We keep turning down survey jobs because there's no runway near the site. I want an unmanned fixed-wing survey aircraft together with the catapult that launches it, worked by two people from a rough field and landing back on that same field. It has to lift 11 kg of payload. That's usually our mapping camera (92 mm square, 64 mm tall, 0.85 kg, four M4 holes on a 70 mm square, looking straight down) plus other gear. Some customers bring one box of up to 135 x 125 x 440 mm. Payloads need up to 100 W at about 24 V, and they're rated for 12.5 g in the launch. I want 8 hours in the air with everything aboard.

It travels on our pickups. One long item of up to 5.5 m can go on the roof rack; everything else has to come apart into pieces no longer than 2.4 m for the load bed. The whole outfit, dry and without payload, should stay under 75 kg. The trucks already carry a 24 V supply and a 15 bar compressor. Expect hot sun, dust and drizzle.

We'll build about 20 outfits a year. Aim for 25,000 euros each in parts and work, and keep the tooling under 20,000 euros in all, because I can't spread more than that over 20 a year. Processes and suppliers are up to you. If something won't make its target, tell me rather than hiding it.

# The design

**What the field, the truck and 11 kg settle**

The airframe comes to about 20 kg. With 11 kg of payload and 6.4 kg of fuel it takes off at 37.4 kg; I reckon with 38. Launch is the hardest load case: at about 11 g the aircraft needs a 4 kN push. The others are a 4 g pull-up and a landing on rough ground.

**Aircraft decisions**

1. **Petrol engine, not batteries.** At a lift-to-drag ratio of 12, level flight takes 373 N / 12 x 24 m/s = 0.75 kW, or about 1.15 kW at the shaft. Eight hours on batteries would be 9 kWh, some 46 kg of cells. A bought 50 cm3 four-stroke gives 2.1 kW at 7,500 rpm (2.7 N m) and drives the propeller directly. A 150 W generator sits on its crankshaft.

2. **Belly landing, no wheels.** Wheels and legs cost mass and drag and catch in rough ground. Acetal wear strips, a keel shoe and skids take the landing. A T-tail keeps the stabiliser 0.37 m above the belly line.

3. **Two wing panels, 3.94 m span.** Each panel is about 1.9 m long and fits the load bed. The area is 1.17 m2, so at a lift coefficient of 1.3 the stall is √(2 x 373 / (1.225 x 1.17 x 1.3)) = 20 m/s.

4. **Steel joiner, aluminium spars.** At 4 g the root moment is 705 N x 0.87 m = 613 N m. The 34 x 1.6 mm joiner has a section modulus of 1,260 mm3, so it sees 486 MPa. That is close to the yield of 7075 aluminium, but about half that of 42CrMo4 hardened to 38 HRC. Each 38 x 1.7 mm spar in 7075-T6 slides over one joiner leg.

5. **Formed skins, not laminates.** Both need moulds, but laid-up skins take many hours each. That decides for vacuum-formed PPSU, which stands petrol and, once painted, sun: 1.6 mm for the fuselage, 0.9 mm for wings and stabiliser. Sintered PA12 cores and tanks support the wing skins and need no tools.

6. **Payload on a belly pallet.** It drops out on six screws. The bay is 500 mm long and 152 mm wide at the frames. Over 450 mm of its length, about 140 mm is free between the payload rails and the lowest fixed lead.

**Getting to 24 m/s in under five metres**

7. **Compressed air, not rubber.** Rubber that starts at 12.5 g and falls to nothing needs 24² / 123 = 4.7 m. It also needs a winch, and a carriage that must be stopped. Air needs about the same length, but the crew sets the pressure on a gauge to suit the take-off mass. At 12 bar the 69 mm bore gives 3,739 mm2 x 1.2 MPa = 4.5 kN. I estimate a mean of 2.7 kN over 4.65 m, so 38 kg plus a 4 kg ram leave at √(2 x 2,700 x 4.65 / 42) = 24 m/s, 1.2 times the stall speed.

8. **A long free rod, not a slotted tube.** A slot needs a seal along its whole length. Here the piston pushes a rod whose blade stands outside the muzzle and hooks into the belly. The ram leaves with the aircraft and drops, so nothing has to be braked.

9. **Carbon rod.** A 60 x 2 mm tube in steel weighs 13 kg. In aluminium it buckles at about 5.2 kN, too close to 4.5. Carbon weighs 2.6 kg and should hold about 7 kN. The blade is pushed some 60 mm off the rod's axis; that bending must still be added to the sum.

10. **Raked hook, guided tail.** The push acts below the centre of mass and lifts the nose with up to 0.24 of itself. A 15 degree rake holds the nose down with tan 15 = 0.27. The keel shoe's groove rides on the barrel, then runs onto an acetal saddle on the rod, so the tail stays supported past the muzzle.

11. **Thrust into the structure.** A milled aluminium beam takes the blade. Four 8 mm pins lead the push into two rails: 4,000 N / 4 / 50 mm2 = 20 MPa in shear.

12. **A stand that folds.** Two hand-tightened unions part the barrel into three. The bipod's legs fold together, and four stakes take the recoil.

**Moving the surfaces**

At 33 m/s an aileron needs 667 Pa x 0.066 m2 x 0.079 m x 0.215 = 0.75 N m. I estimate 0.7 for the rudder and 0.3 for the elevator. All their servos give 2 N m at the peak, through equal 24 mm arms and horns. Pinned hinge points carry the surfaces.

**How each family is made**

- Barrel, tubular spars, legs: tube, sawn square.
- Launcher plates, pallet, engine mount: laser cut, some bent. Welded parts are flat, sawn or turned.
- Unions, breech, rod plug and nose, piston: turned.
- Launch fitting: milled and drilled from four sides, then slotted in tilted jaws.
- Frames across the fuselage, and all ribs but the wings' root ribs: laser-cut birch plywood.
- Large skins: vacuum formed, which asks for shallow halves that draw off the tool.
- Tanks, cores, covers, tips: sintered PA12. Hollows need a way out for powder; tanks stay open at one end until they are lined.
- Ailerons and elevator: cedar.
- Bought: engine, generator, propeller, servos, autopilot, battery, air tank, valve, carbon rod.

**Leads, fuel and air**

- Servo and light leads, pitot hose and fuel line part at blind-mating couplings in each wing root. The fuel couplings shut on both sides.
- Four wing tanks feed a header tank between the wings.
- Tail leads run inside the tail cone.
- A short hose joins the air tank's ball valve to the breech. While shut, the valve vents the barrel.

**Order of assembly and service**

1. Bond frames, rails and firewall into the left shell, fit header tank and battery, then close with the right shell.
2. Fit power board and autopilot through the rear hatch, then engine, cowling and propeller.
3. Thread tanks, ribs and cores on each spar; bond on the skins; hinge the ailerons.
4. Weld the launcher's sections, couple them, spread the bipod and drive the stakes.
5. In the field: push the ram home, slide on the wings, tighten one nut each and close the fairing, then hook on the aircraft.
6. Each control-surface servo comes out with its cover.

**Check against the brief**

- Payload of 11 kg and the box: met for room, with 152 x 140 x 450 mm free, and four M4 screws on a 70 mm square for the camera. Lifting it at 38 kg take-off mass rests on the estimated 2.7 kN; trial shots must show the 24 m/s.
- Launch at 12.5 g or less: met by calculation, 4,487 N / 42 kg = 10.9 g at 12 bar and 11 g at most across the pressure settings. But a 22 kg aircraft shot at 12 bar would see 17.6 g: the tank needs a plate with the pressure for each mass.
- 100 W at 24 V: not shown yet. The generator gives 150 W above 3,500 rpm; autopilot, pod camera, lights and ignition take 18. Servos, losses and charging must be measured against the other 32.
- 8 hours: to be tested. At 0.54 kg/h, 6.4 kg should last nearly 12.
- Long item: met, the ram is 4.8 m. Other pieces: met, the longest is the rear barrel with its sole at 2.04 m.
- 75 kg: likely, at about 68 kg (63 plus 4.6 for the stakes' buried length), but that is an estimate until the first outfit is weighed.
- Truck supplies: met, 12 bar charge and a 24 V ground socket.
- Work by two people, and landing on a rough field: to be tested.
- Sun, dust, drizzle: to be tested.
- Cost and tooling: not costed. Formed skins, sintered parts and stock sections serve them, but both targets need suppliers' quotes before release.

**Weak spots, accepted or still open**

- The ram falls ahead of the launcher, so the range must be clear. Before release, trial shots must show how far it flies and slides; that strip is then roped off, and the second person watches it until the valve is opened.
- The launcher must never be fired unstaked. This need is missed: the valve's safety pin comes out whether the stakes are in or not. Before release it needs an interlock, which the model doesn't have, that keeps the air valve locked shut until all four stakes are driven home, and that has been tested with mud and dust in it. Still to be worked out are how it feels each stake's head down on the sole and survives the sledge, and how it locks the lever of a valve that stands about 0.3 m beside the sole. Pull tests must also show in which soils the stakes hold 4.5 kN.
- Without the camera the balance moves aft. An 11 kg box must then have its centre of mass 0.85 x 175 / 11 = 14 mm ahead of the pallet's middle.
- The propeller reaches 140 mm below the belly and nothing parks it level. It is wooden, and a wear part, but this stays open: it needs a stop that parks it level, or your consent to losing propellers in landings.
- The firewall's thin facing round the generator lead, a thin patch in each wing's servo core and the camera's screws still need load tests.
- The float vents' sizes need a supplier's confirmation.

design.py (build123d, millimetres) builds the pieces and their assembly, and ends with product, the parts list, where each made piece names the folder of its shop programs. Its other words: bodies: what moves as one, the first standing still; joins: how the copies of a body hold; joints: a tree, each at 0 in the pose drawn; stops: copies that meet at the end of a range; loops: pins that close a linkage; followers: pushed along until they touch; cables: drawn only; order: each copy with the way it comes from, and how far; show: about six seconds of the product at work; digs: goes into the ground; yearly: how many are made in a year; spec: the ratings, loads, sizes and flows of such a product; drives: what moves each axis; tools: tool points with their payload. Part 1 of 5:

FILE: design.py
"""Catapult-launched survey aircraft on its pneumatic tube launcher."""

import functools
import math

from build123d import *


# ---- Launcher: x along the barrel from the bipod, z square to it
SLOPE, APEX = 12, 870  # degrees; height of the barrel's axis at the bipod
BARREL_D, BARREL_WALL = 75, 3
BORE = BARREL_D - 2 * BARREL_WALL
BARREL_FOOT, COUPLINGS, MUZZLE = -3530, (-1740, -250), 1080
MUZZLE_LEAD = (0.5, 1.8)  # depth and length of the lead-in for O-rings and cup seals
UNION_D, UNION_L, UNION_LIP, UNION_THREAD, UNION_PITCH, UNION_GRIP = 108, 50, 8, 96, 2, 36  # union nut M96 x 2
FLANGE_D, FLANGE_T, FLANGE_HUB = 92, 10, (84, 22)
SLEEVE_MOUTH, SLEEVE_THREAD, SLEEVE_RELIEF, STEP_EDGE = 40, 30, (93, 4), 2
SLEEVE_STEPS = {"lower": [(104, 100), (90, 175), (84, 220)], "upper": [(100, 100), (84, 118)]}  # diameter, and its end from the mouth
SEAT_D, COUPLING_SEAL, SEAL_RECESS_D, SEAL_RECESS = 75.4, (78, 3), 83.8, 2.3  # for drawn tube of 75 +-0.2 and a face O-ring 78 x 3
BREECH_D, BREECH_WALL, BREECH_SOCKET, BREECH_NECK = 90, 55, 50, (83, 30)
PIPE_D, PIPE_CORE, PIPE_PITCH, PIPE_BORE, PIPE_GRIP = 47.8, 44.85, 2.309, 38, 20  # G1 1/2 pipe thread
PORT_D, PORT_PITCH, PORT_BOSS = 13.16, 1.337, 6  # G1/4 ports
PORTS = {"Pressure gauge": (-3400, 70), "Relief valve": (-3255, 0), "Filling valve": (-3530, 40)}  # x, and degrees from the top toward the barrel
ELBOW_X, HOSE_Y, VALVE_L = -3640, (-70, -400), 120
BED_X, BED_W, BED_T, BED_RISE, BED_PITCH = (-230, 1235), 190, 3, 62, 1  # the bed falls 1 degree toward the muzzle
BED_RAIL_Y, BED_RAIL_X, BED_ARCHES = 20, (-190, 1050), ((-200, -10), (35, 125), (175, 420))
BED_NOTCHES = ((860, 32), (180, 50))  # length and width under the fuselage: for the keel shoe's runner, and for saddle and blade
PLATE_T, HIP_T = 6, 8
BIPOD_LEAN, LEG_D, LEG_WALL, LEG_END = 6, 40, 2, 20
LEG_SLEEVE_D, LEG_SLEEVE_BORE, BOLT_HOLE, NYLON_T = 16, 10.2, 10.5, 2  # the M10 bolts bear in sleeves through the legs
HIP, ANKLE_Y, ANKLE_HEIGHT, LEG_TOE = (34, -72), 925, 48, 32
HIP_STOP_D, HIP_STOP_WALL, HIP_STOP_L = 30, 5, 32
BRACE_DROP, BRACE_W, BRACE_T, KNEE_RISE = 425, 25, 4, 1  # the straps rise 1 degree to the knee, so that it folds upward
LINK_ANGLE, BRACE_LINK_L = (30, 15, 3), 90
FOOT_T, FOOT_W, FOOT_SOLE, FOOT_TOE, FOOT_R, FOOT_SHOULDER, FOOT_APEX = 3, 100, 42, 60, 4, 6, 64
SOLE_X, SOLE_W, ELBOW_SWING = (-3680, -3340), 250, 90  # the spade keeps this far from the barrel's axis, so that the elbow can be screwed in
STAKE_D, STAKE_L, STAKE_HEAD, STAKE_X, STAKE_Y = 20, 500, (32, 8), (-3650, -3370), 100  # a sledge passes the barrel
REST_X, REST_Y, REST_Z, REST_LIFT, ARM_W = 958, 645, 51, 136, 10
YOKE_HALF, YOKE_EAR, YOKE_FOOT, ARM_START, ARM_BOLTS = 94, 12, (22, -50), 44, (54, 84)
SOCKET_W, SOCKET_WALL, SOCKET_Z, REST_PIN_D, COLLAR = 20, 2, (-10, 25), 5, (28, 15.5, 18)
POST_D, POST_WALL, POST_Z = 15, 1.5, (-182, 60)
PAD_D, PAD_L, HUB_D, HUB_L, HUB_SPIGOT = 56, 35, 52, 22, 25
PISTON_D, PISTON_L, PISTON_SEAT, CUP_L, CUP_BASE, SPACER_D, SPACER_L = 68, 24, 40, 12, 3, 54, 25
PLUG_D, PLUG_L, PLUG_HEAD, PLUG_BORE, PLUG_FLOOR = 55.8, 50, 34, 48, 16  # the rod's bonded ends
ROD_D, ROD_WALL, ROD_X = 60, 2, (BARREL_FOOT + 2 * (CUP_BASE + SPACER_L) + PISTON_L + PLUG_HEAD, 1170)
ROD_VENT_D, ROD_VENT_Z = 12, 9  # the air ahead of the piston leaves through the rod
KNOB_D, KNOB_NECK, KNOB_L, KNOB_FLOOR, KNOB_LEAD, KNOB_LEAD_L = 42, 36, 26, 14, 20, 8  # hold-back knob
PLUNGER_D, PLUNGER_L, PLUNGER_BALL, PLUNGER_STROKE, PLUNGER_SET = 16, 24, 10, 3.5, 0.5  # ball plunger M16, pushed in 0.5 at rest
PLUNGER_X, PLUNGER_Y = 12, 22  # its axis behind the barrel's foot, and its nose from the barrel's axis
GUIDE_D, GUIDE_BORE, GUIDE_L, GUIDE_FLANGE = 68.2, 60.5, 50, (72, 5)
GUIDE_SEALS, GUIDE_GROOVE, GUIDE_SEAL = (12, 36), (65.6, 3), (65, 2)  # from the inner end; root and width; O-ring
SADDLE_D, SADDLE_L, SADDLE_TAPER, SADDLE_EDGE = 82, 30, 2.5, 0.5  # its front end; degrees a side, as the keel shoe's groove
DOWEL, PRESS_HOLE, BOND_HOLE = 8, 7.96, 8.1  # ISO 2338 pins, and their holes where pressed and where bonded
NOSE_L, BUFFER_L, BLADE_T, BLADE_X, BLADE_Z, BLADE_PINS = 62, 20, 8, (1192, 1232), (-25, 76), (-14, 14)
RAKE, THROAT_X = 15, 1221  # the blade's finger leans forward from here, at the launch fitting's underside
TANK_D, TANK_X, TANK_Y, TANK_Z, TANK_DOME, TANK_WALL = 270, (-3630, -3090), -730, 142, 32, 3
HANDLE_X, HANDLE_L, HANDLE_H = -3395, 110, 30

# ---- Fuselage: x forward, z up from the bed. Rows: x, half width, keel, deck, lower and upper corner radius
HULL = [(-250, 12, 75, 93, 5, 6), (-140, 21, 62, 100, 6, 10), (35, 35, 41, 120, 7, 15), (260, 57, 12, 142, 8, 20),
        (490, 78, 3, 166, 8, 20), (690, 90, 3, 190, 8, 20), (830, 90, 3, 209, 8, 20), (940, 90, 3, 219, 8, 20),
        (1060, 90, 3, 220, 8, 20), (1180, 90, 3, 209, 8, 20), (1270, 90, 3, 186, 8, 20)]
HULL_W, HULL_NOSE, HULL_WALL, HULL_DRAFT = 90, 1250, 1.6, 3
GLUE, BUTT = 0.1, 0.16  # bond lines: on a face, and between the edges of two formed skins
INSIDE = HULL_W - HULL_WALL - GLUE
FIN_HALF, FIN_Z, FIN_NOSE = 12, (80, 352), 0.4  # the nose takes this share of the chord
FIN_EDGE = (62, -130)  # leading edge at the fin's foot and top
RUDDER_FOOT, RUDDER_LEAN, RUDDER_HINGES, RUDDER_THROW = (-202, 70), 6, (20, 150, 250), 25
RUDDER_ROOT, RUDDER_TIP = (2, -125, 26), (281, -96, 287)  # z at the hinge; x and z of the trailing edge
HINGE_GAP, HINGE_D, HINGE_L, HINGE_HOLE = 2.5, 4.8, 22, 5
COWL = [(1251, 90, 3, 191, 8, 20), (1280, 90, 4, 181, 10, 22), (1340, 84, 9, 168, 20, 28), (1400, 71, 22, 159, 32, 36),
        (1445, 57, 38, 151, 42, 44), (1470, 48, 46, 144, 45, 45)]
COWL_WALL, COWL_SLOT, COWL_SCREW_X, COWL_SCREW_Z = 1.6, (50, 1452), 1259, (35, 90, 145)
DRIVE_PIN_R, DRIVE_PIN_D, DRIVE_PIN_L, PROP_WASHER = 14, 4, 12, (40, 4)
THRUST_Z, SPINNER_X, SPINNER_D, SPINNER_L, PROP_PITCH, PROP_HUB = 95, 1473, 92, 97, 280, (44, 18)
BLADE = [(15, 22, 14), (50, 28, 9), (90, 42, 7), (140, 41, 5), (190, 32, 3.6), (222, 20, 2.4), (235, 8, 1.4)]  # radius, chord, thickness
FACING_T, PLY, PLY_THICK = 0.5, 4, 6
FIREWALL_X = HULL_NOSE - PLY_THICK
FRAME_X = {"tail": 130, "boom": 416, "bay": 686, "rear wing": 756, "front wing": 1042}  # rear faces
FRAME_WINDOWS = {"tail": [(80, 50, 60)], "boom": [(100, 104, 80)], "bay": [(120, 140, 110)], "rear wing": [(177, 130, 19)],
                 "front wing": [(187, 130, 34)]}  # z, width, height
BAY_HALF, SHELF_Z, SHELF_L, SHELVES = 76, 160, 132, (840, 1119)  # payload bay 152 wide, 150 high, 500 long
RAIL_T, RAIL_Z, LONGERON_H = 6, (18, 53), 20
PALLET_X, PALLET_TOP, PALLET_T, PALLET_R, PALLET_SCREWS, PALLET_SCREW_Z = (700, 1180), 40, 1.5, 6.5, (-210, 0, 210), 30
STRIP_T, STRIP_W, STRIP_L, STRIP_HOLES = 4, 24, 460, (1, 6, 11, 16)
GRID_Y, GRID, GRID_HOLES, GRID_T, GRID_W = 62.5, 25, 18, 5, 15  # M4 on a 25 grid
HATCHES = {"front": (1057, 1182, 56), "rear": (440, 668, 48), "wing": (772, 1031, 54)}  # from, to, half width
RIM_W, RIM_T, HATCH_INSET, SEAM, TRIM_R = 12, {"front": 5.5, "rear": 4.5, "wing": 4.5}, 8, 0.4, 12
HATCH_SCREW_X, HATCH_HOLE = {"front": (1174,), "rear": (448, 660), "wing": (780, 885, 1023)}, 3.6  # ISO 273 coarse
WELL_X, WELL_HALF, WELL_DEPTH = (806, 922), 37, 4  # the wing hatch's sunk field
BLADE_SLOT, FITTING_L, FITTING_W, FITTING_Z = (1192, 1240, 11), 54, 164.5, (10, 37)
FITTING_WINDOW, FITTING_END, FITTING_PINS, FITTING_PIN_Z, FITTING_PIN_L = (41, 34), 14, (16, 34), 26, 20  # pins: behind the firewall
FITTING_SLOT, FITTING_RELIEF, FITTING_BOLTS = (9, 25), (17, 10), (18, 24)  # width and length
FIREWALL_WAYS, GROMMET_D = {"generator": (0, 95), "spark": (-24, 138), "sensor": (-40, 95), "fuel": (-30, 174), "throttle": (40, 172)}, 10
TRAY_Z, TRAY_HALF, CLEAT, CLEAT_L = 44, 66, 10, 120
BOARD_SIZE, BOARD_AT, BOARD_LIFT = (190, 68, 1.6), (552, 0), 10  # under the rear hatch
BOARD_HOLES = [(x, y) for x in (90, -23, -90) for y in (29, -29)]
SOCKETS = {"generator": (84, 9), "battery": (84, -13), "ground": (68, 27), "payload": (68, -27), "switch": (48, 28), "ignition": (34, 28),
           "throttle": (18, 28), "left aileron": (2, 28), "left light": (-12, 28), "right aileron": (2, -28), "right light": (-12, -28),
           "autopilot": (-44, -28), "rudder": (-84, -12), "elevator": (-84, 0), "pod": (-84, 13.5)}  # on the power board
PILOT_SIZE, PILOT_HOLES, PILOT_LIFT, PILOT_TRAY_LIFT = (130, 46, 20), (72, 16), 8, 32  # on a tray above the board
PACK, STRAP_W, STRAP_T, STRAP_X, PACK_STOP = (104, 72, 30), 20, 1.5, 30, (60, 12, 8)  # battery and header tank
IGNITION, IGNITION_AT, FILTER_AT = (24, 36, 70), (-28, 110), (1120, -50)
WHIP_X, WHIP_L, GPS_X, STUB_AT = 492, 82, 590, (335, -14)
PANEL = {"jack": (652, 84), "switch": (652, 112), "master": (672, 98)}  # x and z on the left side
FILLER_AT, FILLER_DEPTH, DRAIN_AT, DRAIN_D = (708, 100), 10, (695, 30), 4  # on the right side, a bulkhead away from the electrics
BREATHERS, BREATHER_D = ((558, 110), (622, 110)), 6  # x and z on the right side
SIDE_COVERS = {"square": ((563, 620), (18, 54)), "long": ((273, 408), (24, 46))}  # x and z on the right side
SIDE_COVER_R, SIDE_FRAME_LAP, SIDE_FRAME_T, SIDE_SCREW_INSET = 3, 5, 2.5, 7  # the frame laps shell and cover alike
SEAM_STRAP_X, SEAM_STRAP_W, SEAM_STRAP_T, FIN_STRAP, FIN_STRAP_Z = (40, 415), 24, 1.2, 14, (130, 330)
SHOE_X, SHOE_W, RUNNER_X, RUNNER_W, RUNNER_H = (390, 690), 44, (394, 675), 28, 22
GROOVE_R, GROOVE_TAPER_X = BARREL_D / 2 + 0.5, 415  # about the barrel's axis; it widens forward from here
CAMERA_X, WINDOW_D, GLASS_D, CAMERA_POSTS, CAMERA_LIFT = 1115, 60, 72, 35, 48
SKID_X, SKID_Z, SKID_W = (-326, 15), 39, 14
SKID_ROOM = [(-324, 43, 76), (-230, 43, 67), (-210, 48, 58), (-180, 48, 58), (-145, 43, 59), (-50, 43, 48)]  # x, floor and roof of its hollow
SKID_WALL, SKID_WAYS, SKID_WAY_D = 1.6, (-95, -65), 8

# ---- Engine bay
ISOLATOR_D, ISOLATOR_L, ISOLATOR_AT, MOUNT_T, MOUNT_OUTLINE = 20, 15, (58, 48), 4, (140, 130)
PILLAR_D, PILLAR_WALL, PILLAR_L, PILLAR_AT, GENERATOR_PCD = 12, 2.5, 60, (44, 22), 40
MOUNT_X = HULL_NOSE + FACING_T + ISOLATOR_L
ENGINE_X = MOUNT_X + MOUNT_T + PILLAR_L
CYLINDER_X, HEAD_TOP = 62, 143  # from the engine's back and from the crankshaft
CARB_NECK, CARB_NIPPLE, CARB_SCREW_X = (16, 15, 40), (0, -8, -24), 33  # from the throttle's shaft
THROTTLE_AT, THROTTLE_THROW, BRACKET_SCREWS, BRACKET_Z = (1298, 24, 213), 75, (-12, 24), 152
EXHAUST_AT, EXHAUST_D, EXHAUST_L, EXHAUST_FLANGE, EXHAUST_BOLTS = (1366, -38, 203), 14, 180, 3, 14
EXHAUST_RISE, EXHAUST_YAW = 8, 10  # it blows up and outboard

# ---- Fairing: a ramp on the deck from the wing's spar to the cylinder head. Rows as the fuselage's
FAIRING = [(930, 42, 150, 225, 4, 5), (1060, 41, 150, 231, 4, 9), (1180, 35, 150, 236, 4, 12), (1270, 25, 150, 241, 4, 10), (1345, 22, 150, 248, 4, 8)]
FAIRING_ARCH = (1282, 224)  # from here on its cheeks end above the throttle's shaft and the exhaust

# ---- Wing: x as the fuselage's, y along the span, z from the chord. Stations: y, leading edge
WING = [(94, 1054), (820, 1054), (1615, 1017), (1940, 880)]
WING_EDGE = ((94, 720), (820, 720), (1940, 745))  # trailing edge
# Section near NACA 2415, straight over the last 40 %: share of the chord, upper and lower ordinate in per cent
FOIL = [(0, 0, 0), (0.004, 1.4, 1.2), (0.0125, 2.6, 2.05), (0.025, 3.7, 2.85), (0.05, 5.05, 3.8), (0.1, 6.8, 4.85), (0.2, 8.65, 5.55),
        (0.3, 9.3, 5.55), (0.4, 9.1, 5.2), (0.5, 8.2, 4.6), (0.6, 6.7, 3.8)]
ROOT, TIP = WING[0][0], WING[-1][0]
SKIN, SKIN_END, DIHEDRAL, INCIDENCE = 0.9, 1870, 1.5, 2
SPAR_X, SPAR_Z, SPAR_D, SPAR_WALL, SPAR_START = 935, 5.7, 38, 1.7, 92
JOINER_Z, JOINER_D, JOINER_WALL, JOINER_LEG, JOINER_R, JOINER_HOLE = 178, 34, 1.6, 440, 400, 37
AILERON_Y, AILERON_HINGE, AILERON_HINGES, AILERON_THROW = (970, 1805), (812, 3), (1020, 1260, 1520, 1760), 20
COVE_X, COVE_Y = AILERON_HINGE[0] + 4, (AILERON_Y[0] - 2, AILERON_Y[1] + 2)
RIB_Y = {"inner": 462, "break": 816, "aileron": COVE_Y[0] - PLY, "servo": 1293, "kink": 1611, "tip": COVE_Y[1]}  # inboard faces
ROOT_T, ROOT_PINS, ROOT_PIN_D, ROOT_PIN_L, ROOT_PIN_HEAD = 12, ((1005, 4), (800, 3)), 8, 40, (12, 2)
ROOT_PLATE_T, ROOT_BOSS_T = 8, 24
WING_PLUG_D, WING_PLUG_Y = 9, (74, 88, 110)  # back of the socket, mating face, back of the plug
FUEL_PLUG_D, PITOT_PLUG_D, HOSE_PLUG_L = 11, 7, 18
WING_WAYS = {"lead": (779, 2, WING_PLUG_D + 2 * GLUE), "fuel": (828, 0, FUEL_PLUG_D + 2 * GLUE), "pitot": (1036, 1, PITOT_PLUG_D + 2 * GLUE)}  # x, z, hole
TIP_SPAR_AT, TIP_SPAR_Y, TIP_SPAR_D, TIP_SPAR_WALL = (859, 2.2), (1440, 1908), 16, 1
TIP_SPAR_WAY = (*TIP_SPAR_AT, TIP_SPAR_D + 2 * GLUE)
RIB_WAYS = {"inner": list(WING_WAYS.values()), "aileron": [(870, 2, 8), (1022, 1, 7)], "servo": [(908, -4, 8)], "kink": [TIP_SPAR_WAY], "tip": [TIP_SPAR_WAY]}
RIB_WINDOWS = {"inner": [(876, 4, 54, 22), (992, 6, 48, 24)], "aileron": [(985, 6, 36, 22)], "servo": [(862, 3, 50, 16)], "kink": [], "tip": []}  # x, z, length, height
FUEL_X, FUEL_Y, FUEL_L, FUEL_WALL, BARB_D, BARB_L = (814, 1027), (130, 482), 316, 1.2, 6.4, 8
FUEL_WEBS, FUEL_WEB_GAP, LID_T, LID_LIP, HEADER_WALL, FEED_BARB_D = (848, 883, SPAR_X, 985), 12, 1.6, 5, 1.6, 5
CORE_PITCH, CORE_WALL, CORE_CAP, CORE_SADDLE, CORE_NOSE, CORE_TAIL = 38, 0.8, 8, 6, 14, 739
INNER_CORE_Y, INNER_CORE_L, TAIL_CORE_WEBS = (116, 473), 336, (764, 796)  # before and behind the tanks
CORE_BAYS = {"middle": ("break", "aileron"), "aileron": ("aileron", "servo"), "servo": ("servo", "kink"), "tip": ("kink", "tip")}  # between these ribs
CORE_WAYS = {"middle": [((775, 865), (892, 938), (-1, 5)), ((840, 908), (872, 888), (-5, 5)), ((880, 905), (873, 887), (-40, 40))],
             "aileron": [((890, 905), (1155, 1235), (-6, 2)), ((1005, 1016), (1000, 1034), (-2, 4)), ((994, 1060), (1276, 1300), (-40, 40))],
             "servo": [((800, 912), (1290, 1385), (-40, 40)), ((850, 912), (1380, 1440), (-6, 6))], "tip": []}  # x, y, z: room for leads, hoses, probe and servo
AILERON_SERVO_Y, AILERON_LINK = 1323, 4.6  # degrees that the link line falls toward the servo
PROBE_Y, PROBE_D, PROBE_X, PROBE_NOTCH = 1285, 4, (998, 1207), 6.4
PLATE_AT, PLATE_SIZE, VENT_X, VENT_Y, VENT_D = (878, 890), (136, 130), 897, 880, 12
LIGHT_X, LIGHT_L, LIGHT_W, TIP_SKID_Y, TIP_WAY = 801, 106, 30, 1900, (838, 1.5)
LENS_X, SKID_PAD = 38, ((756, 884), (1874, 1924), 0.8)

# ---- Tail
STAB_Z, STAB_EDGE, STAB_HALF, STAB_TIP, STAB_TIP_TAPER, STAB_END = 367, (-123, -186), 445, 20, 1.5, 6.3
ELEVATOR_X, ELEVATOR_EDGE, ELEVATOR_HINGES, ELEVATOR_THROW = -268, -314, (-400, -195, 0, 195, 400), 20
ELEVATOR_SERVO_Y, ELEVATOR_LINK, RUDDER_SERVO_Z = -130, 1.6, 58
STAB_BOLTS, STAB_WAY, STAB_SPAR, STAB_RIB_Y, STAB_REAR_T = (-153, -214), (-193, 10), (-172, 12, 220), 210, 6
POD = [(-262, 5, 360, 384, 2, 4), (-235, 13, 360, 406, 2, 11), (-190, 18, 360, 423, 2, 16), (-150, 18, 360, 428, 2, 16), (-112, 13, 360, 425, 2, 11)]
POD_EYE, POD_EYE_D, POD_SEAT, CAP_SEAT, CAP_FOOT = 411, 14, 396, 353.5, 334
STAB_SLEEVE_D, STAB_INSERT_D, STAB_FLANGE, STAB_NOSE = 8, 9, (15, 1.5), 10
POD_CHIN, POD_WELL_R = (STAB_EDGE[0] - 12, STAB_Z + 9), STAB_FLANGE[0] / 2 + 0.3
TAIL_WALL, FIN_POST_T, HINGE_BLOCK = 1.2, 12, 14  # pod, fin post and stabiliser tips are hollow, for the balance

# ---- Servos: length, width and height of the case, shaft from its end, lug holes across, cover's length and depth
SERVO = {"standard": (40, 20, 37, 10, (-5, 5), 64, 78), "mini": (35, 15, 30, 8, (0,), 58, 70)}
ARM_R, ARM_FACE, LINK_L, BALL_L, HORN_T = 24, 7, 64, 8, 6  # arm and horn are alike and parallel: 1 to 1
LUG_Z, LUG_T, LUG_HOLE, COVER_T, COVER_TOP, PILOT_D = -10, 2.5, 4, 1.6, 22, 2.3

RAIL = Pos(0, 0, APEX) * Rot(0, -SLOPE, 0)
AIR = RAIL * Pos(0, 0, BED_RISE) * Rot(0, BED_PITCH, 0)
BIPOD = Pos(0, 0, APEX) * Rot(0, -BIPOD_LEAN, 0)
LEFT_WING = Pos(SPAR_X, 0, JOINER_Z) * Rot(DIHEDRAL, 0, 0) * Rot(0, -INCIDENCE, 0) * Pos(-SPAR_X, 0, -SPAR_Z)
FIN = Pos(RUDDER_FOOT[0], 0, RUDDER_FOOT[1]) * Rot(0, -RUDDER_LEAN, 0)  # z along the rudder's hinge
STAB = Pos(0, 0, STAB_Z)
ALONG_X, ALONG_Y, AFT, RIGHTWARD, DOWNWARD = Rot(0, 90, 0), Rot(-90, 0, 0), Rot(0, -90, 0), Rot(90, 0, 0), Rot(180, 0, 0)  # where a piece's z points
CROSSWISE, LENGTHWISE = Plane.YZ.location, Plane.XZ.location  # for flat pieces
UP = (Align.CENTER, Align.CENTER, Align.MIN)
DOWN = (Align.CENTER, Align.CENTER, Align.MAX)
CUT, KEEP = Mode.SUBTRACT, Mode.INTERSECT


# ================================================================ Outer forms

def sin(degrees):
    return math.sin(math.radians(degrees))


def cos(degrees):
    return math.cos(math.radians(degrees))


def tan(degrees):
    return math.tan(math.radians(degrees))


def between(rows, at):
    """The second value of the rows at the first, on straight lines."""
    (a, p), (b, q) = next(((r, s) for r, s in zip(rows, rows[1:]) if at <= s[0]), rows[-2:])
    return p + (q - p) * (at - a) / (b - a)


def row_at(rows, x):
    """The row at x, on curves that pass through the given rows and never overshoot them."""
    rates = [[(v - u) / (b[0] - a[0]) for u, v in zip(a, b)] for a, b in zip(rows, rows[1:])]
    slopes = [rates[0], *([2 * p * q / (p + q) if p * q > 0 else 0 for p, q in zip(a, b)] for a, b in zip(rates, rates[1:])), rates[-1]]
    k = next((k for k in range(len(rows) - 1) if x <= rows[k + 1][0]), len(rows) - 2)
    h = rows[k + 1][0] - rows[k][0]
    t = (x - rows[k][0]) / h
    return [(1 + 2 * t) * (1 - t) ** 2 * a + t * (1 - t) ** 2 * h * p + t * t * (3 - 2 * t) * b + t * t * (t - 1) * h * q
            for a, b, p, q in zip(rows[k], rows[k + 1], slopes[k], slopes[k + 1])]


def slab(xs, ys, zs):
    """A block between two values on each axis."""
    return Solid.make_box(*(abs(b - a) for a, b in (xs, ys, zs)), Plane((min(xs), min(ys), min(zs))))


def rod(d, start, end):
    """A cylinder between two points."""
    way = Vector(end) - Vector(start)
    return Solid.make_cylinder(d / 2, way.length, Plane(start, z_dir=way))


def hull_section(row, inset=0, past=None):
    """Flat sides, round corners, deck and belly drafted from the centre seam. With past: the left half, carried that far beyond the seam."""
    x, half, keel, deck, low, high = row
    half, keel, deck, low, high = half - inset, keel + inset, deck - inset, low - inset, high - inset

    def side(s, start):
        corners = []
        for z, r, up in ((keel, low, -1), (deck, high, 1)):
            centre = Vector(x, s * (half - r), z - up * ((half - r) * tan(HULL_DRAFT) + r / cos(HULL_DRAFT)))
            corners.append([Vector(x, s * start, z - up * start * tan(HULL_DRAFT))] + [centre + Vector(0, s * sin(a), up * cos(a)) * r for a in (HULL_DRAFT, 45, 90)])
        lower, upper = corners
        return [Edge.make_line(*lower[:2]), Edge.make_three_point_arc(*lower[1:]), Edge.make_line(lower[3], upper[3]),
                Edge.make_three_point_arc(*upper[:0:-1]), Edge.make_line(upper[1], upper[0])], lower[0], upper[0]

    if past is None:
        return Wire(side(1, 0)[0] + side(-1, 0)[0])
    edges, bottom, top = side(1, -past)
    return Wire(edges + [Edge.make_line(top, bottom)])


def lofted(rows, inset=0, past=None, steps=32, span=None):
    start, end = span or (rows[0][0], rows[-1][0])
    return Solid.make_loft([hull_section(row_at(rows, start + (end - start) * k / steps), inset, past) for k in range(steps + 1)])


@functools.cache
def hull(inset=0, past=None):
    return lofted(HULL, inset, past, 70)


def stern_x(z):
    """The fin's rear face, just ahead of the rudder's hinge."""
    return RUDDER_FOOT[0] + HINGE_GAP / cos(RUDDER_LEAN) - (z - RUDDER_FOOT[1]) * tan(RUDDER_LEAN)


@functools.cache
def fin(inset=0, past=None, over=0):
    """An elliptic nose and parallel sides; it runs on aft past the stern, and by over past the top."""
    wires, sweep = [], (FIN_EDGE[0] - FIN_EDGE[1]) / (FIN_Z[1] - FIN_Z[0])
    for z in (FIN_Z[0] + inset, FIN_Z[1] + over):
        edge = between(list(zip(FIN_Z, FIN_EDGE)), z)
        shoulder, half, rear = edge - FIN_NOSE * (edge - stern_x(z)), FIN_HALF - inset, HULL[0][0] + 5 - inset
        long, short, nose = edge - shoulder - HULL_WALL * math.hypot(1, sweep), FIN_HALF - HULL_WALL, []
        for a in (0, 4, 10, 20, 35, 60, 90):  # the inner face is the ellipse; the wall stands square on it
            normal = Vector(short * cos(a), long * sin(a)).normalized()
            nose.append(Vector(shoulder + long * cos(a), short * sin(a), z) + normal * ((HULL_WALL - inset) * math.hypot(1, normal.X * sweep)))
        tip = nose[0].X
        curve = lambda s: Edge.make_spline([(p.X, s * p.Y, z) for p in nose], tangents=[(0, s, 0), (-1, 0, 0)], scale=False)
        if past is None:
            corners, curves = [(shoulder, half), (rear, half), (rear, -half), (shoulder, -half)], [curve(1), curve(-1)]
        else:
            corners, curves = [(shoulder, half), (rear, half), (rear, -past or 0), (tip, -past or 0)] + [(tip, 0)] * bool(past), [curve(1)]
        wires.append(Wire(curves + [Edge.make_line((*a, z), (*b, z)) for a, b in zip(corners, corners[1:])]))
    return Solid.make_loft(wires, ruled=True)


def chord(y):
    """Leading and trailing edge of the wing's inner face."""
    return between(WING, y), between(WING_EDGE, y)


def foil_side(y, up, out):
    """One side of the section at y, grown by out: the curved part's points and its two end tangents, then the trailing edge."""
    nose, tail = chord(y)
    size, column = nose - tail, 1 if up > 0 else 2
    slope = FOIL[-1][column] / 100 / (1 - FOIL[-1][0])
    base = [Vector(nose - r[0] * size, y, up * r[column] * size / 100) for r in FOIL]
    ways = [Vector(0, 0, up), *((b - a).normalized() + (c - b).normalized() for a, b, c in zip(base, base[1:], base[2:])), Vector(-1, 0, -up * slope)]
    points = [p + Vector(w.Z, 0, -w.X).normalized() * (up * out) for p, w in zip(base, ways)]
    lift = out * math.hypot(1, slope)
    end = tail - out if out >= 0 else tail + (0.2 - lift) / slope
    return points, [ways[0], ways[-1]], Vector(end, y, up * ((end - tail) * slope + lift))


def foil_wire(sides, skirt=0):
    """Closes one or both sides of a section; one side ends on the chord, or by skirt beyond it."""
    edges, ends = [], []
    for points, tangents, tail in sides:
        edges.append(Edge.make_spline(points, tangents=[t.normalized() for t in tangents], scale=False))
        if (tail - points[-1]).length > 1e-6:
            edges.append(Edge.make_line(points[-1], tail))
        ends.append(tail)
    if len(sides) == 1:
        nose, way = sides[0][0][0], sides[0][1][0].Z
        ends += [Vector(ends[0].X, nose.Y, -way * skirt), Vector(nose.X, nose.Y, -way * skirt), nose]
    return Wire(edges + [Edge.make_line(a, b) for a, b in zip(ends, ends[1:]) if (a - b).length > 1e-6])


def foil(y, out, up=0, skirt=0):
    sides = [foil_side(y, s, out) for s in ([up] if up else [1, -1])]
    return foil_wire([(points, ways, tail + ways[1] * (skirt / abs(ways[1].Z))) for points, ways, tail in sides], skirt)


@functools.cache
def wing(out, start, end, up=0, skirt=0):
    """The left wing between two stations, grown by out from the skin's inner face; up 1 or -1 gives one half."""
    stations = [start, *(y for y, _ in WING if start < y < end and y > WING[0][0] and y < WING[-1][0]), end]
    return Solid.make_loft([foil(y, out, up, skirt) for y in stations], ruled=True)


def stab_side(y, up, out, rear):
    """One side of the stabiliser's NACA 00 section, as far as the rear spar."""
    nose, spar = between([(0, STAB_EDGE[0]), (STAB_HALF, STAB_EDGE[1])], abs(y)), ELEVATOR_X + HINGE_GAP
    naca = lambda x: (lambda s: 0.2969 * s ** 0.5 - 0.126 * s - 0.3516 * s ** 2 + 0.2843 * s ** 3 - 0.1015 * s ** 4)((nose - x) / (nose - ELEVATOR_EDGE))
    at = lambda x: Vector(x, y, up * STAB_END * naca(x) / naca(spar))
    places = [nose + (spar - rear - nose) * f for f in (0, 0.006, 0.03, 0.08, 0.18, 0.35, 0.55, 0.8, 1)]
    ways = [Vector(0, 0, up)] + [at(x - 0.01) - at(x) for x in places[1:]]
    points = [at(x) + Vector(w.Z, 0, -w.X).normalized() * (up * out) for x, w in zip(places, ways)]
    points[-1] = Vector(places[-1], y, points[-1].Z)
    return points, [ways[0], ways[-1].normalized()], points[-1]


def stab_foil(y, out, up=0, skirt=0, rear=0):
    return foil_wire([stab_side(y, s, out, rear) for s in ([up] if up else [1, -1])], skirt)


@functools.cache
def stab(out, start, end, up=0, skirt=0, rear=0):
    """The stabiliser between two stations; rear carries it on past the rear spar, or stops it short."""
    return Solid.make_loft([stab_foil(y, out, up, skirt, rear) for y in ([start, 0, end] if start < 0 < end else [start, end])], ruled=True)


def other_side(place, plane=Plane.XZ):
    """The place mirrored from left to right, for a piece that is symmetric about its own plane, or that is a mirrored piece."""
    flip = lambda v: Vector(v.X, -v.Y, v.Z)
    turned = lambda v: v - plane.z_dir * (2 * v.dot(plane.z_dir))
    point = lambda v: flip((place * Pos(turned(v - plane.origin) + plane.origin)).position)
    origin = point(Vector())
    return Plane(origin, x_dir=point(Vector(1, 0, 0)) - origin, z_dir=point(Vector(0, 0, 1)) - origin).location


def mirrored(make):
    with BuildPart() as piece:
        add(make())
        mirror(about=Plane.XZ, mode=Mode.REPLACE)
    return piece.part


# ================================================================ Standard parts and stock

SCREW_HEADS = {"ISO4762": {3: (5.5, 3), 4: (7, 4), 5: (8.5, 5), 6: (10, 6), 10: (16, 10)}, "ISO7380": {3: (5.7, 1.65), 4: (7.6, 2.2)},
               "TAPPING": {2.9: (5.5, 2.4)}, "ISO10642": {4: (9, 2.48)}, "ISO4017": {10: (16, 6.4)}}
NUTS = {"ISO10511": {3: (5.5, 2.4, 4), 6: (10, 5.2, 7), 8: (13, 6.8, 9.2), 10: (16, 8.4, 11.4)}, "ISO4032": {3: (5.5, 2.4, 2.4)},
        "ISO4035": {6: (10, 3.2, 3.2), 8: (13, 4, 4), 10: (16, 5, 5)}}
WASHERS = {6: (6.4, 12, 1.6), 8: (8.4, 16, 1.6), 10: (10.5, 20, 2)}


def hexagon(flats, height, z=0):
    return Solid.extrude(Face(Wire.make_polygon([(flats / 2 / cos(30) * cos(a), flats / 2 / cos(30) * sin(a), z) for a in range(0, 360, 60)])), (0, 0, height))


def turned(*profile):
    """A solid of revolution about z from (radius, z) corners."""
    return Solid.revolve(Face(Wire.make_polygon([(r, 0, z) for r, z in profile])), 360, Axis.Z)


@functools.cache
def make_screw(standard, d, length):
    head, height = SCREW_HEADS[standard][d]
    with BuildPart() as screw:
        if standard == "TAPPING":
            add(turned((0, -length), (0.3, -length), (d / 2, 0.8 * d - length), (d / 2, 0), (head / 2, 0), (head / 2, 0.6 * height), (head / 3, height), (0, height)))
            with Locations(Pos(0, 0, height), Pos(0, 0, height) * Rot(0, 0, 90)):
                Box(d, d / 5, height, mode=CUT)
            return screw.part
        Cylinder(d / 2, length, align=DOWN)
        if standard == "ISO4017":
            add(hexagon(head, height))
        elif standard == "ISO10642":
            add(turned((0, -height), (d / 2, -height), (head / 2, 0), (0, 0)))
            add(hexagon(0.62 * d, 2, -2), mode=CUT)
        else:
            crown = head / 2 - (0.1 * d if standard == "ISO4762" else 0.5 * d)
            add(turned((0, 0), (head / 2, 0), (head / 2, (0.9 if standard == "ISO4762" else 0.2) * height), (crown, height), (0, height)))
            add(hexagon((0.8 if standard == "ISO4762" else 0.6) * d, height, 0.45 * height), mode=CUT)
    return screw.part


@functools.cache
def make_nut(standard, d):
    flats, height, overall = NUTS[standard][d]
    with BuildPart() as nut:
        add(hexagon(flats, height))
        Cylinder(0.44 * flats, overall, align=UP)
        Hole(d / 2)
    return nut.part


@functools.cache
def make_tube(d, wall, length):
    with BuildPart() as tube:
        with BuildSketch():
            Circle(d / 2)
            if wall:
                Circle(d / 2 - wall, mode=CUT)
        extrude(amount=length)
    return tube.part


def make_washer(d):
    bore, outside, thickness = WASHERS[d]
    return make_tube(outside, (outside - bore) / 2, thickness)


def make_insert(d, length):
    return make_tube(d + 1, 0.5, -length)


def make_set_screw(d, length):
    with BuildPart() as screw:
        Cylinder(d / 2, length, align=DOWN)
        add(hexagon(d / 2, 2, -2), mode=CUT)
    return screw.part


def make_dowel(length):
    with BuildPart() as dowel:
        Cylinder(DOWEL / 2, length, align=UP)
        chamfer(dowel.edges().filter_by(GeomType.CIRCLE), 0.8)
    return dowel.part


def make_tube_cap(d, wall):
    with BuildPart() as cap:
        Cylinder(d / 2, 1.5, align=UP)
        fillet(cap.edges().sort_by(Axis.Z)[-1], 1)
        add(make_tube(d - 2 * wall - 3, 1.2, -11))
        with Locations((0, 0, -4), (0, 0, -7), (0, 0, -10)):
            add(make_tube(d - 2 * wall + 0.6, 2.4, 0.8))  # fins that bend back in the tube's bore
    return cap.part


def make_grommet():
    with BuildPart() as grommet:
        Cylinder(GROMMET_D / 2 + 2, 1.5, align=UP)
        Cylinder(GROMMET_D / 2, MOUNT_T, align=DOWN)
        Hole(3.2)
    return grommet.part


def make_o_ring(bore, cord):
    with BuildPart() as seal:
        Torus((bore + cord) / 2, cord / 2)
    return seal.part


# ================================================================ Launcher

# The barrels' ends inside the couplings are broken 1 mm by hand for the cup seals; drawn square

def make_rear_barrel():
    return make_tube(BARREL_D, BARREL_WALL, COUPLINGS[0] - BARREL_FOOT)


def make_middle_barrel():
    return make_tube(BARREL_D, BARREL_WALL, COUPLINGS[1] - COUPLINGS[0])


def make_front_barrel():
    (depth, lead), length = MUZZLE_LEAD, MUZZLE - COUPLINGS[1]
    with BuildPart() as barrel:
        add(make_tube(BARREL_D, BARREL_WALL, length))
        chamfer(barrel.faces().sort_by(Axis.Z)[-1].outer_wire().edges(), depth)
        with Locations((0, 0, length)):
            Cone(BORE / 2, BORE / 2 + depth, lead, align=DOWN, mode=CUT)
    return barrel.part


UNION_CORE = round(UNION_THREAD - 1.083 * UNION_PITCH, 1)


def sleeve_steps(name):
    """Diameter and z of each corner, from the thread's relief to the sleeve's end."""
    start, outline = SLEEVE_THREAD + SLEEVE_RELIEF[1], []
    for diameter, end in SLEEVE_STEPS[name]:
        outline += [(diameter, start)] if outline else [(diameter - 2, start), (diameter, start + 1)]
        outline += [(diameter, end - STEP_EDGE), (diameter - 2 * STEP_EDGE, end)]
        start = end
    return outline


def coupling_sleeve(name):
    """Welded on the foot of a barrel. The next barrel slides into its mouth, and the union nut draws that one's flange onto the O-ring."""
    (relief, width), length = SLEEVE_RELIEF, SLEEVE_STEPS[name][-1][1]
    outline = [(UNION_THREAD - 3, 0), (UNION_THREAD, 1.5), (UNION_THREAD, SLEEVE_THREAD), (relief, SLEEVE_THREAD), (relief, SLEEVE_THREAD + width), *sleeve_steps(name)]
    with BuildPart() as sleeve:
        add(turned((0, 0), *[(diameter / 2, z) for diameter, z in outline], (0, length)))
        Hole(SEAT_D / 2)
        Cylinder(SEAL_RECESS_D / 2, SEAL_RECESS, align=UP, mode=CUT)
        chamfer(sleeve.edges().filter_by(lambda edge: edge.geom_type == GeomType.CIRCLE and abs(edge.radius - SEAT_D / 2) < 0.01), 0.5)
    return sleeve.part


def make_lower_coupling_sleeve():
    return coupling_sleeve("lower")


def make_upper_coupling_sleeve():
    return coupling_sleeve("upper")


def make_coupling_flange():
    """Welded near the head of a barrel; it keeps the union nut on it."""
    hub, length = FLANGE_HUB
    with BuildPart() as flange:
        Cylinder(FLANGE_D / 2, FLANGE_T, align=UP)
        chamfer(flange.edges().filter_by(GeomType.CIRCLE), 0.5)
        Cylinder(hub / 2, FLANGE_T + length, align=UP)
        chamfer(flange.edges().sort_by(Axis.Z)[-1], STEP_EDGE)
        Hole(SEAT_D / 2)
    return flange.part


def make_coupling_nut():
    """Knurled, and drawn up by hand."""
    with BuildPart() as nut:
        Cylinder(UNION_D / 2, UNION_L, align=UP)
        chamfer(nut.edges().filter_by(GeomType.CIRCLE), STEP_EDGE)
        Hole(FLANGE_HUB[0] / 2 + 0.5)
        with Locations((0, 0, UNION_L)):
            Hole(UNION_THREAD / 2, UNION_GRIP)  # M96 x 2
            Hole(UNION_CORE / 2, UNION_L - UNION_LIP)
    return nut.part


BREECH_THREAD = PIPE_GRIP + 5


def make_breech():
    """Closes the barrel's foot; the ram rests on its shoulder, between the two plungers of the hold-back."""
    length = BREECH_WALL + BREECH_SOCKET
    with BuildPart() as breech:
        Cylinder(BREECH_D / 2, length - BREECH_NECK[1], align=UP)
        Cylinder(BREECH_NECK[0] / 2, length, align=UP)
        with Locations((0, 0, length)):
            Hole(SEAT_D / 2, BREECH_SOCKET)
        rims = breech.edges().filter_by(GeomType.CIRCLE)
        chamfer(rims.group_by(SortBy.RADIUS)[-1] + rims.group_by(Axis.Z)[-1], 0.5)
        Hole(PIPE_CORE / 2)
        Cylinder(PIPE_D / 2, BREECH_THREAD, align=UP, mode=CUT)  # G1 1/2
        with Locations(Pos(0, 0, BREECH_WALL - PLUNGER_X) * ALONG_Y):
            Hole(PLUNGER_D / 2)  # M16
    return breech.part


BALL_Y = PLUNGER_Y - PLUNGER_STROKE + PLUNGER_SET + PLUNGER_BALL / 2  # the ball's centre at rest


def make_plunger_body():
    with BuildPart() as body:
        Cylinder(PLUNGER_D / 2, PLUNGER_L, align=UP)
        chamfer(body.edges().filter_by(GeomType.CIRCLE), 1.2)
        Cylinder(PLUNGER_BALL / 2 + 0.05, PLUNGER_BALL + 0.05, align=UP, mode=CUT)
        add(hexagon(8, 6, PLUNGER_L - 6), mode=CUT)
    return body.part


def make_plunger_ball():
    with BuildPart() as ball:
        Sphere(PLUNGER_BALL / 2)
    return ball.part


def on_rail(x, z):
    point = (RAIL * Pos(x, 0, z)).position
    return point.X, point.Z


def make_spade():
    """Carries the barrel's foot and its recoil to the sole."""
    under, clear, start = -BARREL_D / 2, -BREECH_D / 2 - 5, BARREL_FOOT + BREECH_SOCKET + 8
    with BuildPart() as spade:
        with BuildSketch():
            Polygon((SOLE_X[0] + 10, PLATE_T), (SOLE_X[1] - 10, PLATE_T), on_rail(start + 140, under), on_rail(start, under), on_rail(start - 6, clear),
                    on_rail(BARREL_FOOT - BREECH_WALL + 10, clear), on_rail(BARREL_FOOT - BREECH_WALL - 8, -ELBOW_SWING), (SOLE_X[0] + 10, PLATE_T + 4), align=None)
        extrude(amount=PLATE_T)
    return spade.part


STAKES = [(x, s * STAKE_Y) for x in STAKE_X for s in (1, -1)]


def make_sole():
    with BuildPart() as sole:
        with BuildSketch():
            with Locations((sum(SOLE_X) / 2, 0)):
                RectangleRounded(SOLE_X[1] - SOLE_X[0], SOLE_W, 15)
            with Locations(*STAKES):
                Circle(STAKE_D / 2 + 0.5, mode=CUT)
        extrude(amount=PLATE_T)
    return sole.part

def make_ground_stake():
    """Four take the recoil of 4.5 kN, and hold the foot down against the loaded aircraft ahead of the bipod."""
    head, height = STAKE_HEAD
    with BuildPart() as stake:
        Cylinder(head / 2, height, align=UP)
        fillet(stake.edges().sort_by(Axis.Z)[-1], 3)
        Cylinder(STAKE_D / 2, PLATE_T, align=DOWN)  # the rest of its length is in the ground, and left out
    return stake.part


def make_bed():
    with BuildPart() as bed:
        with BuildSketch():
            with Locations((sum(BED_X) / 2, 0)):
                RectangleRounded(BED_X[1] - BED_X[0], BED_W, 8)
            with Locations((BED_X[1], 0)):
                for length, width in BED_NOTCHES:
                    SlotOverall(2 * length, width, mode=CUT)
        extrude(amount=BED_T)
    return bed.part


def make_bed_rail():
    foot = math.sqrt((BARREL_D / 2) ** 2 - (BED_RAIL_Y - PLATE_T / 2) ** 2)
    top = lambda x: BED_RISE - BED_T / cos(BED_PITCH) - x * tan(BED_PITCH)
    with BuildPart() as rail:
        with BuildSketch():
            Polygon(*[(x, foot) for x in BED_RAIL_X], *[(x, top(x)) for x in BED_RAIL_X[::-1]], align=None)
            for start, end in BED_ARCHES:
                Polygon((start, foot - 1), (end, foot - 1), (end - 8, top(end - 8) - 8), (start + 8, top(start + 8) - 8), align=None, mode=CUT)
        extrude(amount=PLATE_T)
    return rail.part


HIP_X = -LEG_D / 2 - NYLON_T - HIP_T
ANKLE_Z = (ANKLE_HEIGHT - APEX) / cos(BIPOD_LEAN)
LEG_L = math.hypot(ANKLE_Y - HIP[0], ANKLE_Z - HIP[1])
LEG_SPLAY = math.degrees(math.asin((ANKLE_Y - HIP[0]) / LEG_L))
LEG_BRACE = (BRACE_DROP + HIP[1]) / cos(LEG_SPLAY)
BRACE_Y = HIP[0] + LEG_BRACE * sin(LEG_SPLAY)
BRACE_L = BRACE_Y / cos(KNEE_RISE)
HIP_STOP_DROP = ((LEG_D + HIP_STOP_D) / 2 + 0.1 - HIP[0] * cos(LEG_SPLAY)) / sin(LEG_SPLAY)  # below the hips
LEG_FOLD = round(2 * (LEG_SPLAY - math.degrees(math.atan(HIP_STOP_DROP / HIP[0]))), 1)


def make_hip_plate():
    bottom = HIP[1] - HIP_STOP_DROP - HIP_STOP_D / 2 - 4
    half = [(HIP_STOP_D / 2, bottom), (HIP[0] + 22, HIP[1] - 14), (HIP[0] + 14, -12)]
    with BuildPart() as plate:
        with BuildSketch() as outline:
            Polygon(*half, *[(-y, z) for y, z in half[::-1]], align=None)
            fillet(outline.vertices().sort_by(Axis.Y)[:4], 14)
            with Locations((0, (HIP_X + HIP_T / 2) * tan(SLOPE - BIPOD_LEAN))):
                Circle(BARREL_D / 2 + 0.7, mode=CUT)
            with Locations(*[(s * HIP[0], HIP[1]) for s in (1, -1)]):
                Circle(BOLT_HOLE / 2, mode=CUT)
        extrude(amount=HIP_T)
    return plate.part


def make_hip_stop():
    """Stands between the hips: a spread leg meets it with its head, a folded one with its shank."""
    return make_tube(HIP_STOP_D, HIP_STOP_WALL, HIP_STOP_L)


LEG_HOLES = [LEG_END, LEG_END + LEG_BRACE, LEG_END + LEG_L]
LEG_CUT = LEG_END + LEG_L + LEG_TOE


def make_leg():
    with BuildPart() as leg:
        add(make_tube(LEG_D, LEG_WALL, LEG_CUT))
        with Locations(*[Pos(0, 0, z) * ALONG_X for z in LEG_HOLES]):
            Hole(LEG_SLEEVE_D / 2)
    return leg.part


def make_leg_sleeve():
    return make_tube(LEG_SLEEVE_D - 0.1, (LEG_SLEEVE_D - 0.1 - LEG_SLEEVE_BORE) / 2, LEG_D)


def make_brace():
    """The two straps lap like scissors at the knee."""
    with BuildPart() as bar:
        with BuildSketch():
            SlotCenterToCenter(BRACE_L, BRACE_W)
            with GridLocations(BRACE_L, 0, 2, 1):
                Circle(BOLT_HOLE / 2, mode=CUT)
        extrude(amount=BRACE_T)
    return bar.part


BRACE_LINK_HOLE, BRACE_SPACER = LINK_ANGLE[2] + BRACE_W / 2 + 0.3, (20, BRACE_T + 2 * NYLON_T)


def make_brace_link():
    """An angle on the knee's bolt; its flange lies over both straps, so that the knee can't fold downward."""
    height, width, wall = LINK_ANGLE
    with BuildPart() as link:
        with BuildSketch():
            Rectangle(height, wall, align=Align.MIN)
            Rectangle(wall, width, align=Align.MIN)
        extrude(amount=BRACE_LINK_L / 2, both=True)
        with Locations(Pos(BRACE_LINK_HOLE, 0, 0) * ALONG_Y):
            Hole(BOLT_HOLE / 2)
    return link.part


def make_brace_spacer():
    outside, length = BRACE_SPACER
    return make_tube(outside, (outside - BOLT_HOLE) / 2, length)


FOOT_BEND = 90 - BIPOD_LEAN
FOOT_CHEEK = Plane((-FOOT_R * sin(FOOT_BEND), 0, FOOT_T + FOOT_R * (1 - cos(FOOT_BEND))), x_dir=(0, 1, 0), z_dir=(sin(FOOT_BEND), 0, cos(FOOT_BEND)))
FOOT_HOLE = (ANKLE_HEIGHT - LEG_D / 2 * sin(BIPOD_LEAN) - FOOT_CHEEK.origin.Z) / cos(BIPOD_LEAN)  # up the cheek from the bend


def foot_cheek():
    with BuildSketch() as cheek:
        Polygon((-FOOT_W / 2, 0), (FOOT_W / 2, 0), (FOOT_W / 2, FOOT_SHOULDER), (0, FOOT_APEX), (-FOOT_W / 2, FOOT_SHOULDER), align=None)
        fillet(cheek.vertices().sort_by(Axis.Y)[-1], 12)
        with Locations((0, FOOT_HOLE)):
            Circle(BOLT_HOLE / 2, mode=CUT)
    return cheek.sketch


def foot_sole():
    half = [(0, -FOOT_W / 2), (FOOT_SHOULDER, -FOOT_W / 2), (FOOT_SOLE, -FOOT_TOE / 2)]
    with BuildSketch() as sole:
        Polygon(*half, *[(x, -y) for x, y in half[::-1]], align=None)
        fillet(sole.vertices().group_by(Axis.X)[-1], 8)
    return sole.sketch


def make_foot():
    with BuildPart() as foot:
        extrude(foot_sole(), FOOT_T)
        revolve(foot.faces().sort_by(Axis.X)[0], Axis((0, 0, FOOT_T + FOOT_R), (0, 1, 0)), FOOT_BEND)
        extrude(FOOT_CHEEK * foot_cheek(), FOOT_T, dir=-FOOT_CHEEK.z_dir)
    return foot.part


def make_rest_yoke():
    """Welded under the barrel; the two halves of the crossbar are screwed to its ears."""
    half = [(YOKE_HALF, YOKE_EAR), (YOKE_HALF, -YOKE_EAR), YOKE_FOOT]
    with BuildPart() as yoke:
        with BuildSketch() as outline:
            Polygon(*[(-y, z) for y, z in half], *half[::-1], align=None)
            fillet(outline.vertices(), 5)
            Circle(SEAT_D / 2, mode=CUT)
            Rectangle(SEAT_D, 2 * YOKE_EAR, align=(Align.CENTER, Align.MIN), mode=CUT)
            with Locations(*YOKE_HOLES):
                Circle(2.5, mode=CUT)  # M5
        extrude(amount=HIP_T)
    return yoke.part


YOKE_HOLES = [(s * y, 0) for s in (1, -1) for y in ARM_BOLTS]
REST_ARM_L, ARM_HOLE, REST_PIN_HOLE = REST_Y - SOCKET_W / 2 - ARM_START, 5.3, REST_PIN_D + 0.2


def make_rest_arm():
    with BuildPart() as arm:
        Box(ARM_W, ARM_W, REST_ARM_L, align=UP)
        with Locations(*[Pos(0, 0, y - ARM_START) * ALONG_X for y in ARM_BOLTS]):
            Hole(ARM_HOLE / 2)
    return arm.part


def make_rest_socket():
    with BuildPart() as socket:
        with BuildSketch():
            Rectangle(SOCKET_W, SOCKET_W)
            Rectangle(SOCKET_W - 2 * SOCKET_WALL, SOCKET_W - 2 * SOCKET_WALL, mode=CUT)
        extrude(amount=SOCKET_Z[1] - SOCKET_Z[0])
        with Locations(Pos(0, 0, -SOCKET_Z[0]) * ALONG_X):
            Hole(REST_PIN_HOLE / 2)
    return socket.part


def make_lock_pin():
    """Ball-lock pin. One holds each rest up under the wing until the launch, and down afterwards; one locks the valve."""
    with BuildPart() as pin:
        Cylinder(REST_PIN_D / 2, SOCKET_W + 5, align=DOWN)
        Cylinder(5, 14, align=UP)
        with Locations(Pos(0, 0, 20) * ALONG_X):
            Torus(9, 1)
    return pin.part


def make_rest_collar():
    """Stops the raised post where its lower hole meets the pin."""
    outside, bore, length = COLLAR
    with BuildPart() as collar:
        add(make_tube(outside, (outside - bore) / 2, length))
        with Locations(Pos(0, outside / 2, length / 2) * ALONG_Y):
            Hole(3, outside / 2)  # M6
    return collar.part


def make_thumb_screw():
    with BuildPart() as screw:
        Cylinder(3, 16, align=DOWN)
        Cylinder(6, 6, align=UP)
        with BuildSketch(Plane.XY.offset(6)):
            Circle(14)
            with PolarLocations(16, 6):
                Circle(4.5, mode=CUT)
        extrude(amount=9)
    return screw.part


POST_HOLES = (-POST_Z[0], -POST_Z[0] - REST_LIFT)


def make_rest_post():
    with BuildPart() as post:
        add(make_tube(POST_D, POST_WALL, POST_Z[1] - POST_Z[0]))
        with Locations(*[Pos(0, 0, z) * ALONG_X for z in POST_HOLES]):
            Hole(REST_PIN_HOLE / 2)
    return post.part


def make_rest_hub():
    with BuildPart() as hub:
        with Locations(ALONG_X):
            Cylinder(HUB_D / 2, HUB_L)
            Cylinder(HUB_SPIGOT / 2, HUB_L + 2 * PAD_L)
        with Locations(*[Pos(s * (HUB_L / 2 + PAD_L), 0, 0) * turn for s, turn in ((1, ALONG_X), (-1, AFT))]):
            Hole(HUB_SPIGOT / 2 - 3, PAD_L)
        with Locations((0, 0, POST_Z[1] - REST_Z)):
            Cylinder(POST_D / 2 + GLUE, HUB_D, align=DOWN, mode=CUT)
    return hub.part


def make_rest_pad():
    return make_tube(PAD_D, (PAD_D - HUB_SPIGOT) / 2, PAD_L)


def make_launch_rod():
    """Carbon epoxy tube, cut to length. It buckles at 7000 N between piston and muzzle, against 4480.
    The ram is a free piston: it drops from the aircraft and lands down range on its buffer, and the laminate takes no set from the fall."""
    return make_tube(ROD_D, ROD_WALL, ROD_X[1] - ROD_X[0])


def plug(head_l):
    """A head above z = 0 and a hollow spigot below it, bonded into an end of the launch rod; a cross hole vents the rod."""
    with BuildPart() as end:
        Cylinder(ROD_D / 2, head_l, align=UP)
        Cylinder(PLUG_D / 2, PLUG_L, align=DOWN)
        rims = end.edges().filter_by(GeomType.CIRCLE).group_by(Axis.Z)
        chamfer(rims[0] + rims[-1], 1)
        with Locations(Pos(0, 0, -PLUG_L) * DOWNWARD):
            Hole(PLUG_BORE / 2, PLUG_L + PLUG_FLOOR)
        with Locations(Pos(0, 0, ROD_VENT_Z) * ALONG_Y):
            Hole(ROD_VENT_D / 2)
    return end.part


PISTON_THREAD, PISTON_DRILL = 24, 30


def make_rod_plug():
    with BuildPart() as end:
        add(plug(PLUG_HEAD))
        with Locations((0, 0, PLUG_HEAD)):
            Cylinder(PISTON_SEAT / 2 - 0.1, PISTON_L, align=UP)
        chamfer(end.edges().sort_by(Axis.Z)[-1], 0.5)
        with Locations((0, 0, PLUG_HEAD + PISTON_L)):
            Hole(5, PISTON_THREAD)  # M10
            Hole(4.25, PISTON_DRILL)
    return end.part


def make_piston():
    """Of acetal, with play for a drawn and welded bore: no metal of the ram touches the barrel."""
    with BuildPart() as piston:
        add(make_tube(PISTON_D, (PISTON_D - PISTON_SEAT) / 2, PISTON_L))
        chamfer(piston.edges().filter_by(GeomType.CIRCLE), 1)
    return piston.part


KNOB_FLANK = PLUNGER_X + KNOB_NECK / 2 - BALL_Y + PLUNGER_BALL / 2 / sin(45)  # where the flank that the balls bear on leaves the neck
KNOB = [(KNOB_NECK, 0), (KNOB_NECK, KNOB_FLANK), (KNOB_D, KNOB_FLANK + (KNOB_D - KNOB_NECK) / 2), (KNOB_D, KNOB_L - KNOB_LEAD_L),
        (KNOB_D - 2 * KNOB_LEAD_L * tan(KNOB_LEAD), KNOB_L)]  # diameter, z
KNOB_RECESS_D, KNOB_RECESS_R = 18, 0.8


def make_detent_knob():
    """The two balls bear on its 45 degree flank with 74 N each, and hold the ram home with 200 N against the engine's 88; the air tears it free at 1 bar.
    Over the lead-in it goes home with 110 N."""
    with BuildPart() as knob:
        add(turned((0, 0), *[(diameter / 2, z) for diameter, z in KNOB], (0, KNOB_L)))
        with Locations((0, 0, KNOB_L)):
            CounterBoreHole(BOLT_HOLE / 2, KNOB_RECESS_D / 2, KNOB_L - KNOB_FLOOR)
        fillet(knob.edges().filter_by_position(Axis.Z, KNOB_FLOOR, KNOB_FLOOR).filter_by(GeomType.CIRCLE).sort_by(SortBy.RADIUS)[1], KNOB_RECESS_R)
    return knob.part


def make_cup_seal():
    with BuildPart() as cup:
        add(turned((5.25, 0), (BORE / 2 - 1, 0), (BORE / 2 + 0.8, CUP_L - 4), (BORE / 2 + 0.8, CUP_L - 2), (BORE / 2 - 0.5, CUP_L), (BORE / 2 - 2, CUP_L),
                   (BORE / 2 - 4, CUP_BASE), (5.25, CUP_BASE)))  # the lip's bevel leads it into the muzzle
    return cup.part


def make_cup_spacer():
    return make_tube(SPACER_D, SPACER_D / 2 - 5.25, SPACER_L)


def make_guide_ring():
    """Two O-rings keep it in the muzzle while the rod runs through it; at the end of the stroke the piston takes it along."""
    with BuildPart() as ring:
        Cylinder(GUIDE_D / 2, GUIDE_L, align=UP)
        with Locations((0, 0, GUIDE_L)):
            Cylinder(GUIDE_FLANGE[0] / 2, GUIDE_FLANGE[1], align=UP)
        Hole(GUIDE_BORE / 2)
        rims = ring.edges().filter_by(GeomType.CIRCLE).group_by(Axis.Z)
        chamfer(rims[0] + rims[-1], 0.5)
        with Locations(*[(0, 0, z - GUIDE_GROOVE[1] / 2) for z in GUIDE_SEALS]):
            add(make_tube(BORE, (BORE - GUIDE_GROOVE[0]) / 2, GUIDE_GROOVE[1]), mode=CUT)
    return ring.part


SADDLE_REAR_D = SADDLE_D - 2 * SADDLE_L * tan(SADDLE_TAPER)


def make_tail_saddle():
    """Lies loose on the rod, small end against the guide ring, until the keel shoe runs onto it; wedged between the two, it carries the tail for the rest of the stroke."""
    with BuildPart() as saddle:
        Cone(SADDLE_REAR_D / 2, SADDLE_D / 2, SADDLE_L, align=UP)
        Hole(GUIDE_BORE / 2)
        chamfer(saddle.edges().filter_by(GeomType.CIRCLE), SADDLE_EDGE)
    return saddle.part


BLADE_SLOT_W = BLADE_T + 0.2
BLADE_HOLES = [(sum(BLADE_X) / 2, z) for z in BLADE_PINS]


def make_rod_nose():
    with BuildPart() as nose:
        add(plug(NOSE_L))
        with Locations((0, 0, BLADE_X[0] - ROD_X[1])):
            Box(2 * ROD_D, BLADE_SLOT_W, NOSE_L, align=UP, mode=CUT)
        with Locations(*[Pos(z, 0, x - ROD_X[1]) * ALONG_Y for x, z in BLADE_HOLES]):
            Hole(PRESS_HOLE / 2)
    return nose.part


def make_nose_buffer():
    with BuildPart() as buffer:
        Cylinder(ROD_D / 2, BUFFER_L, align=UP)
        fillet(buffer.edges().sort_by(Axis.Z)[-1], 12)
    return buffer.part
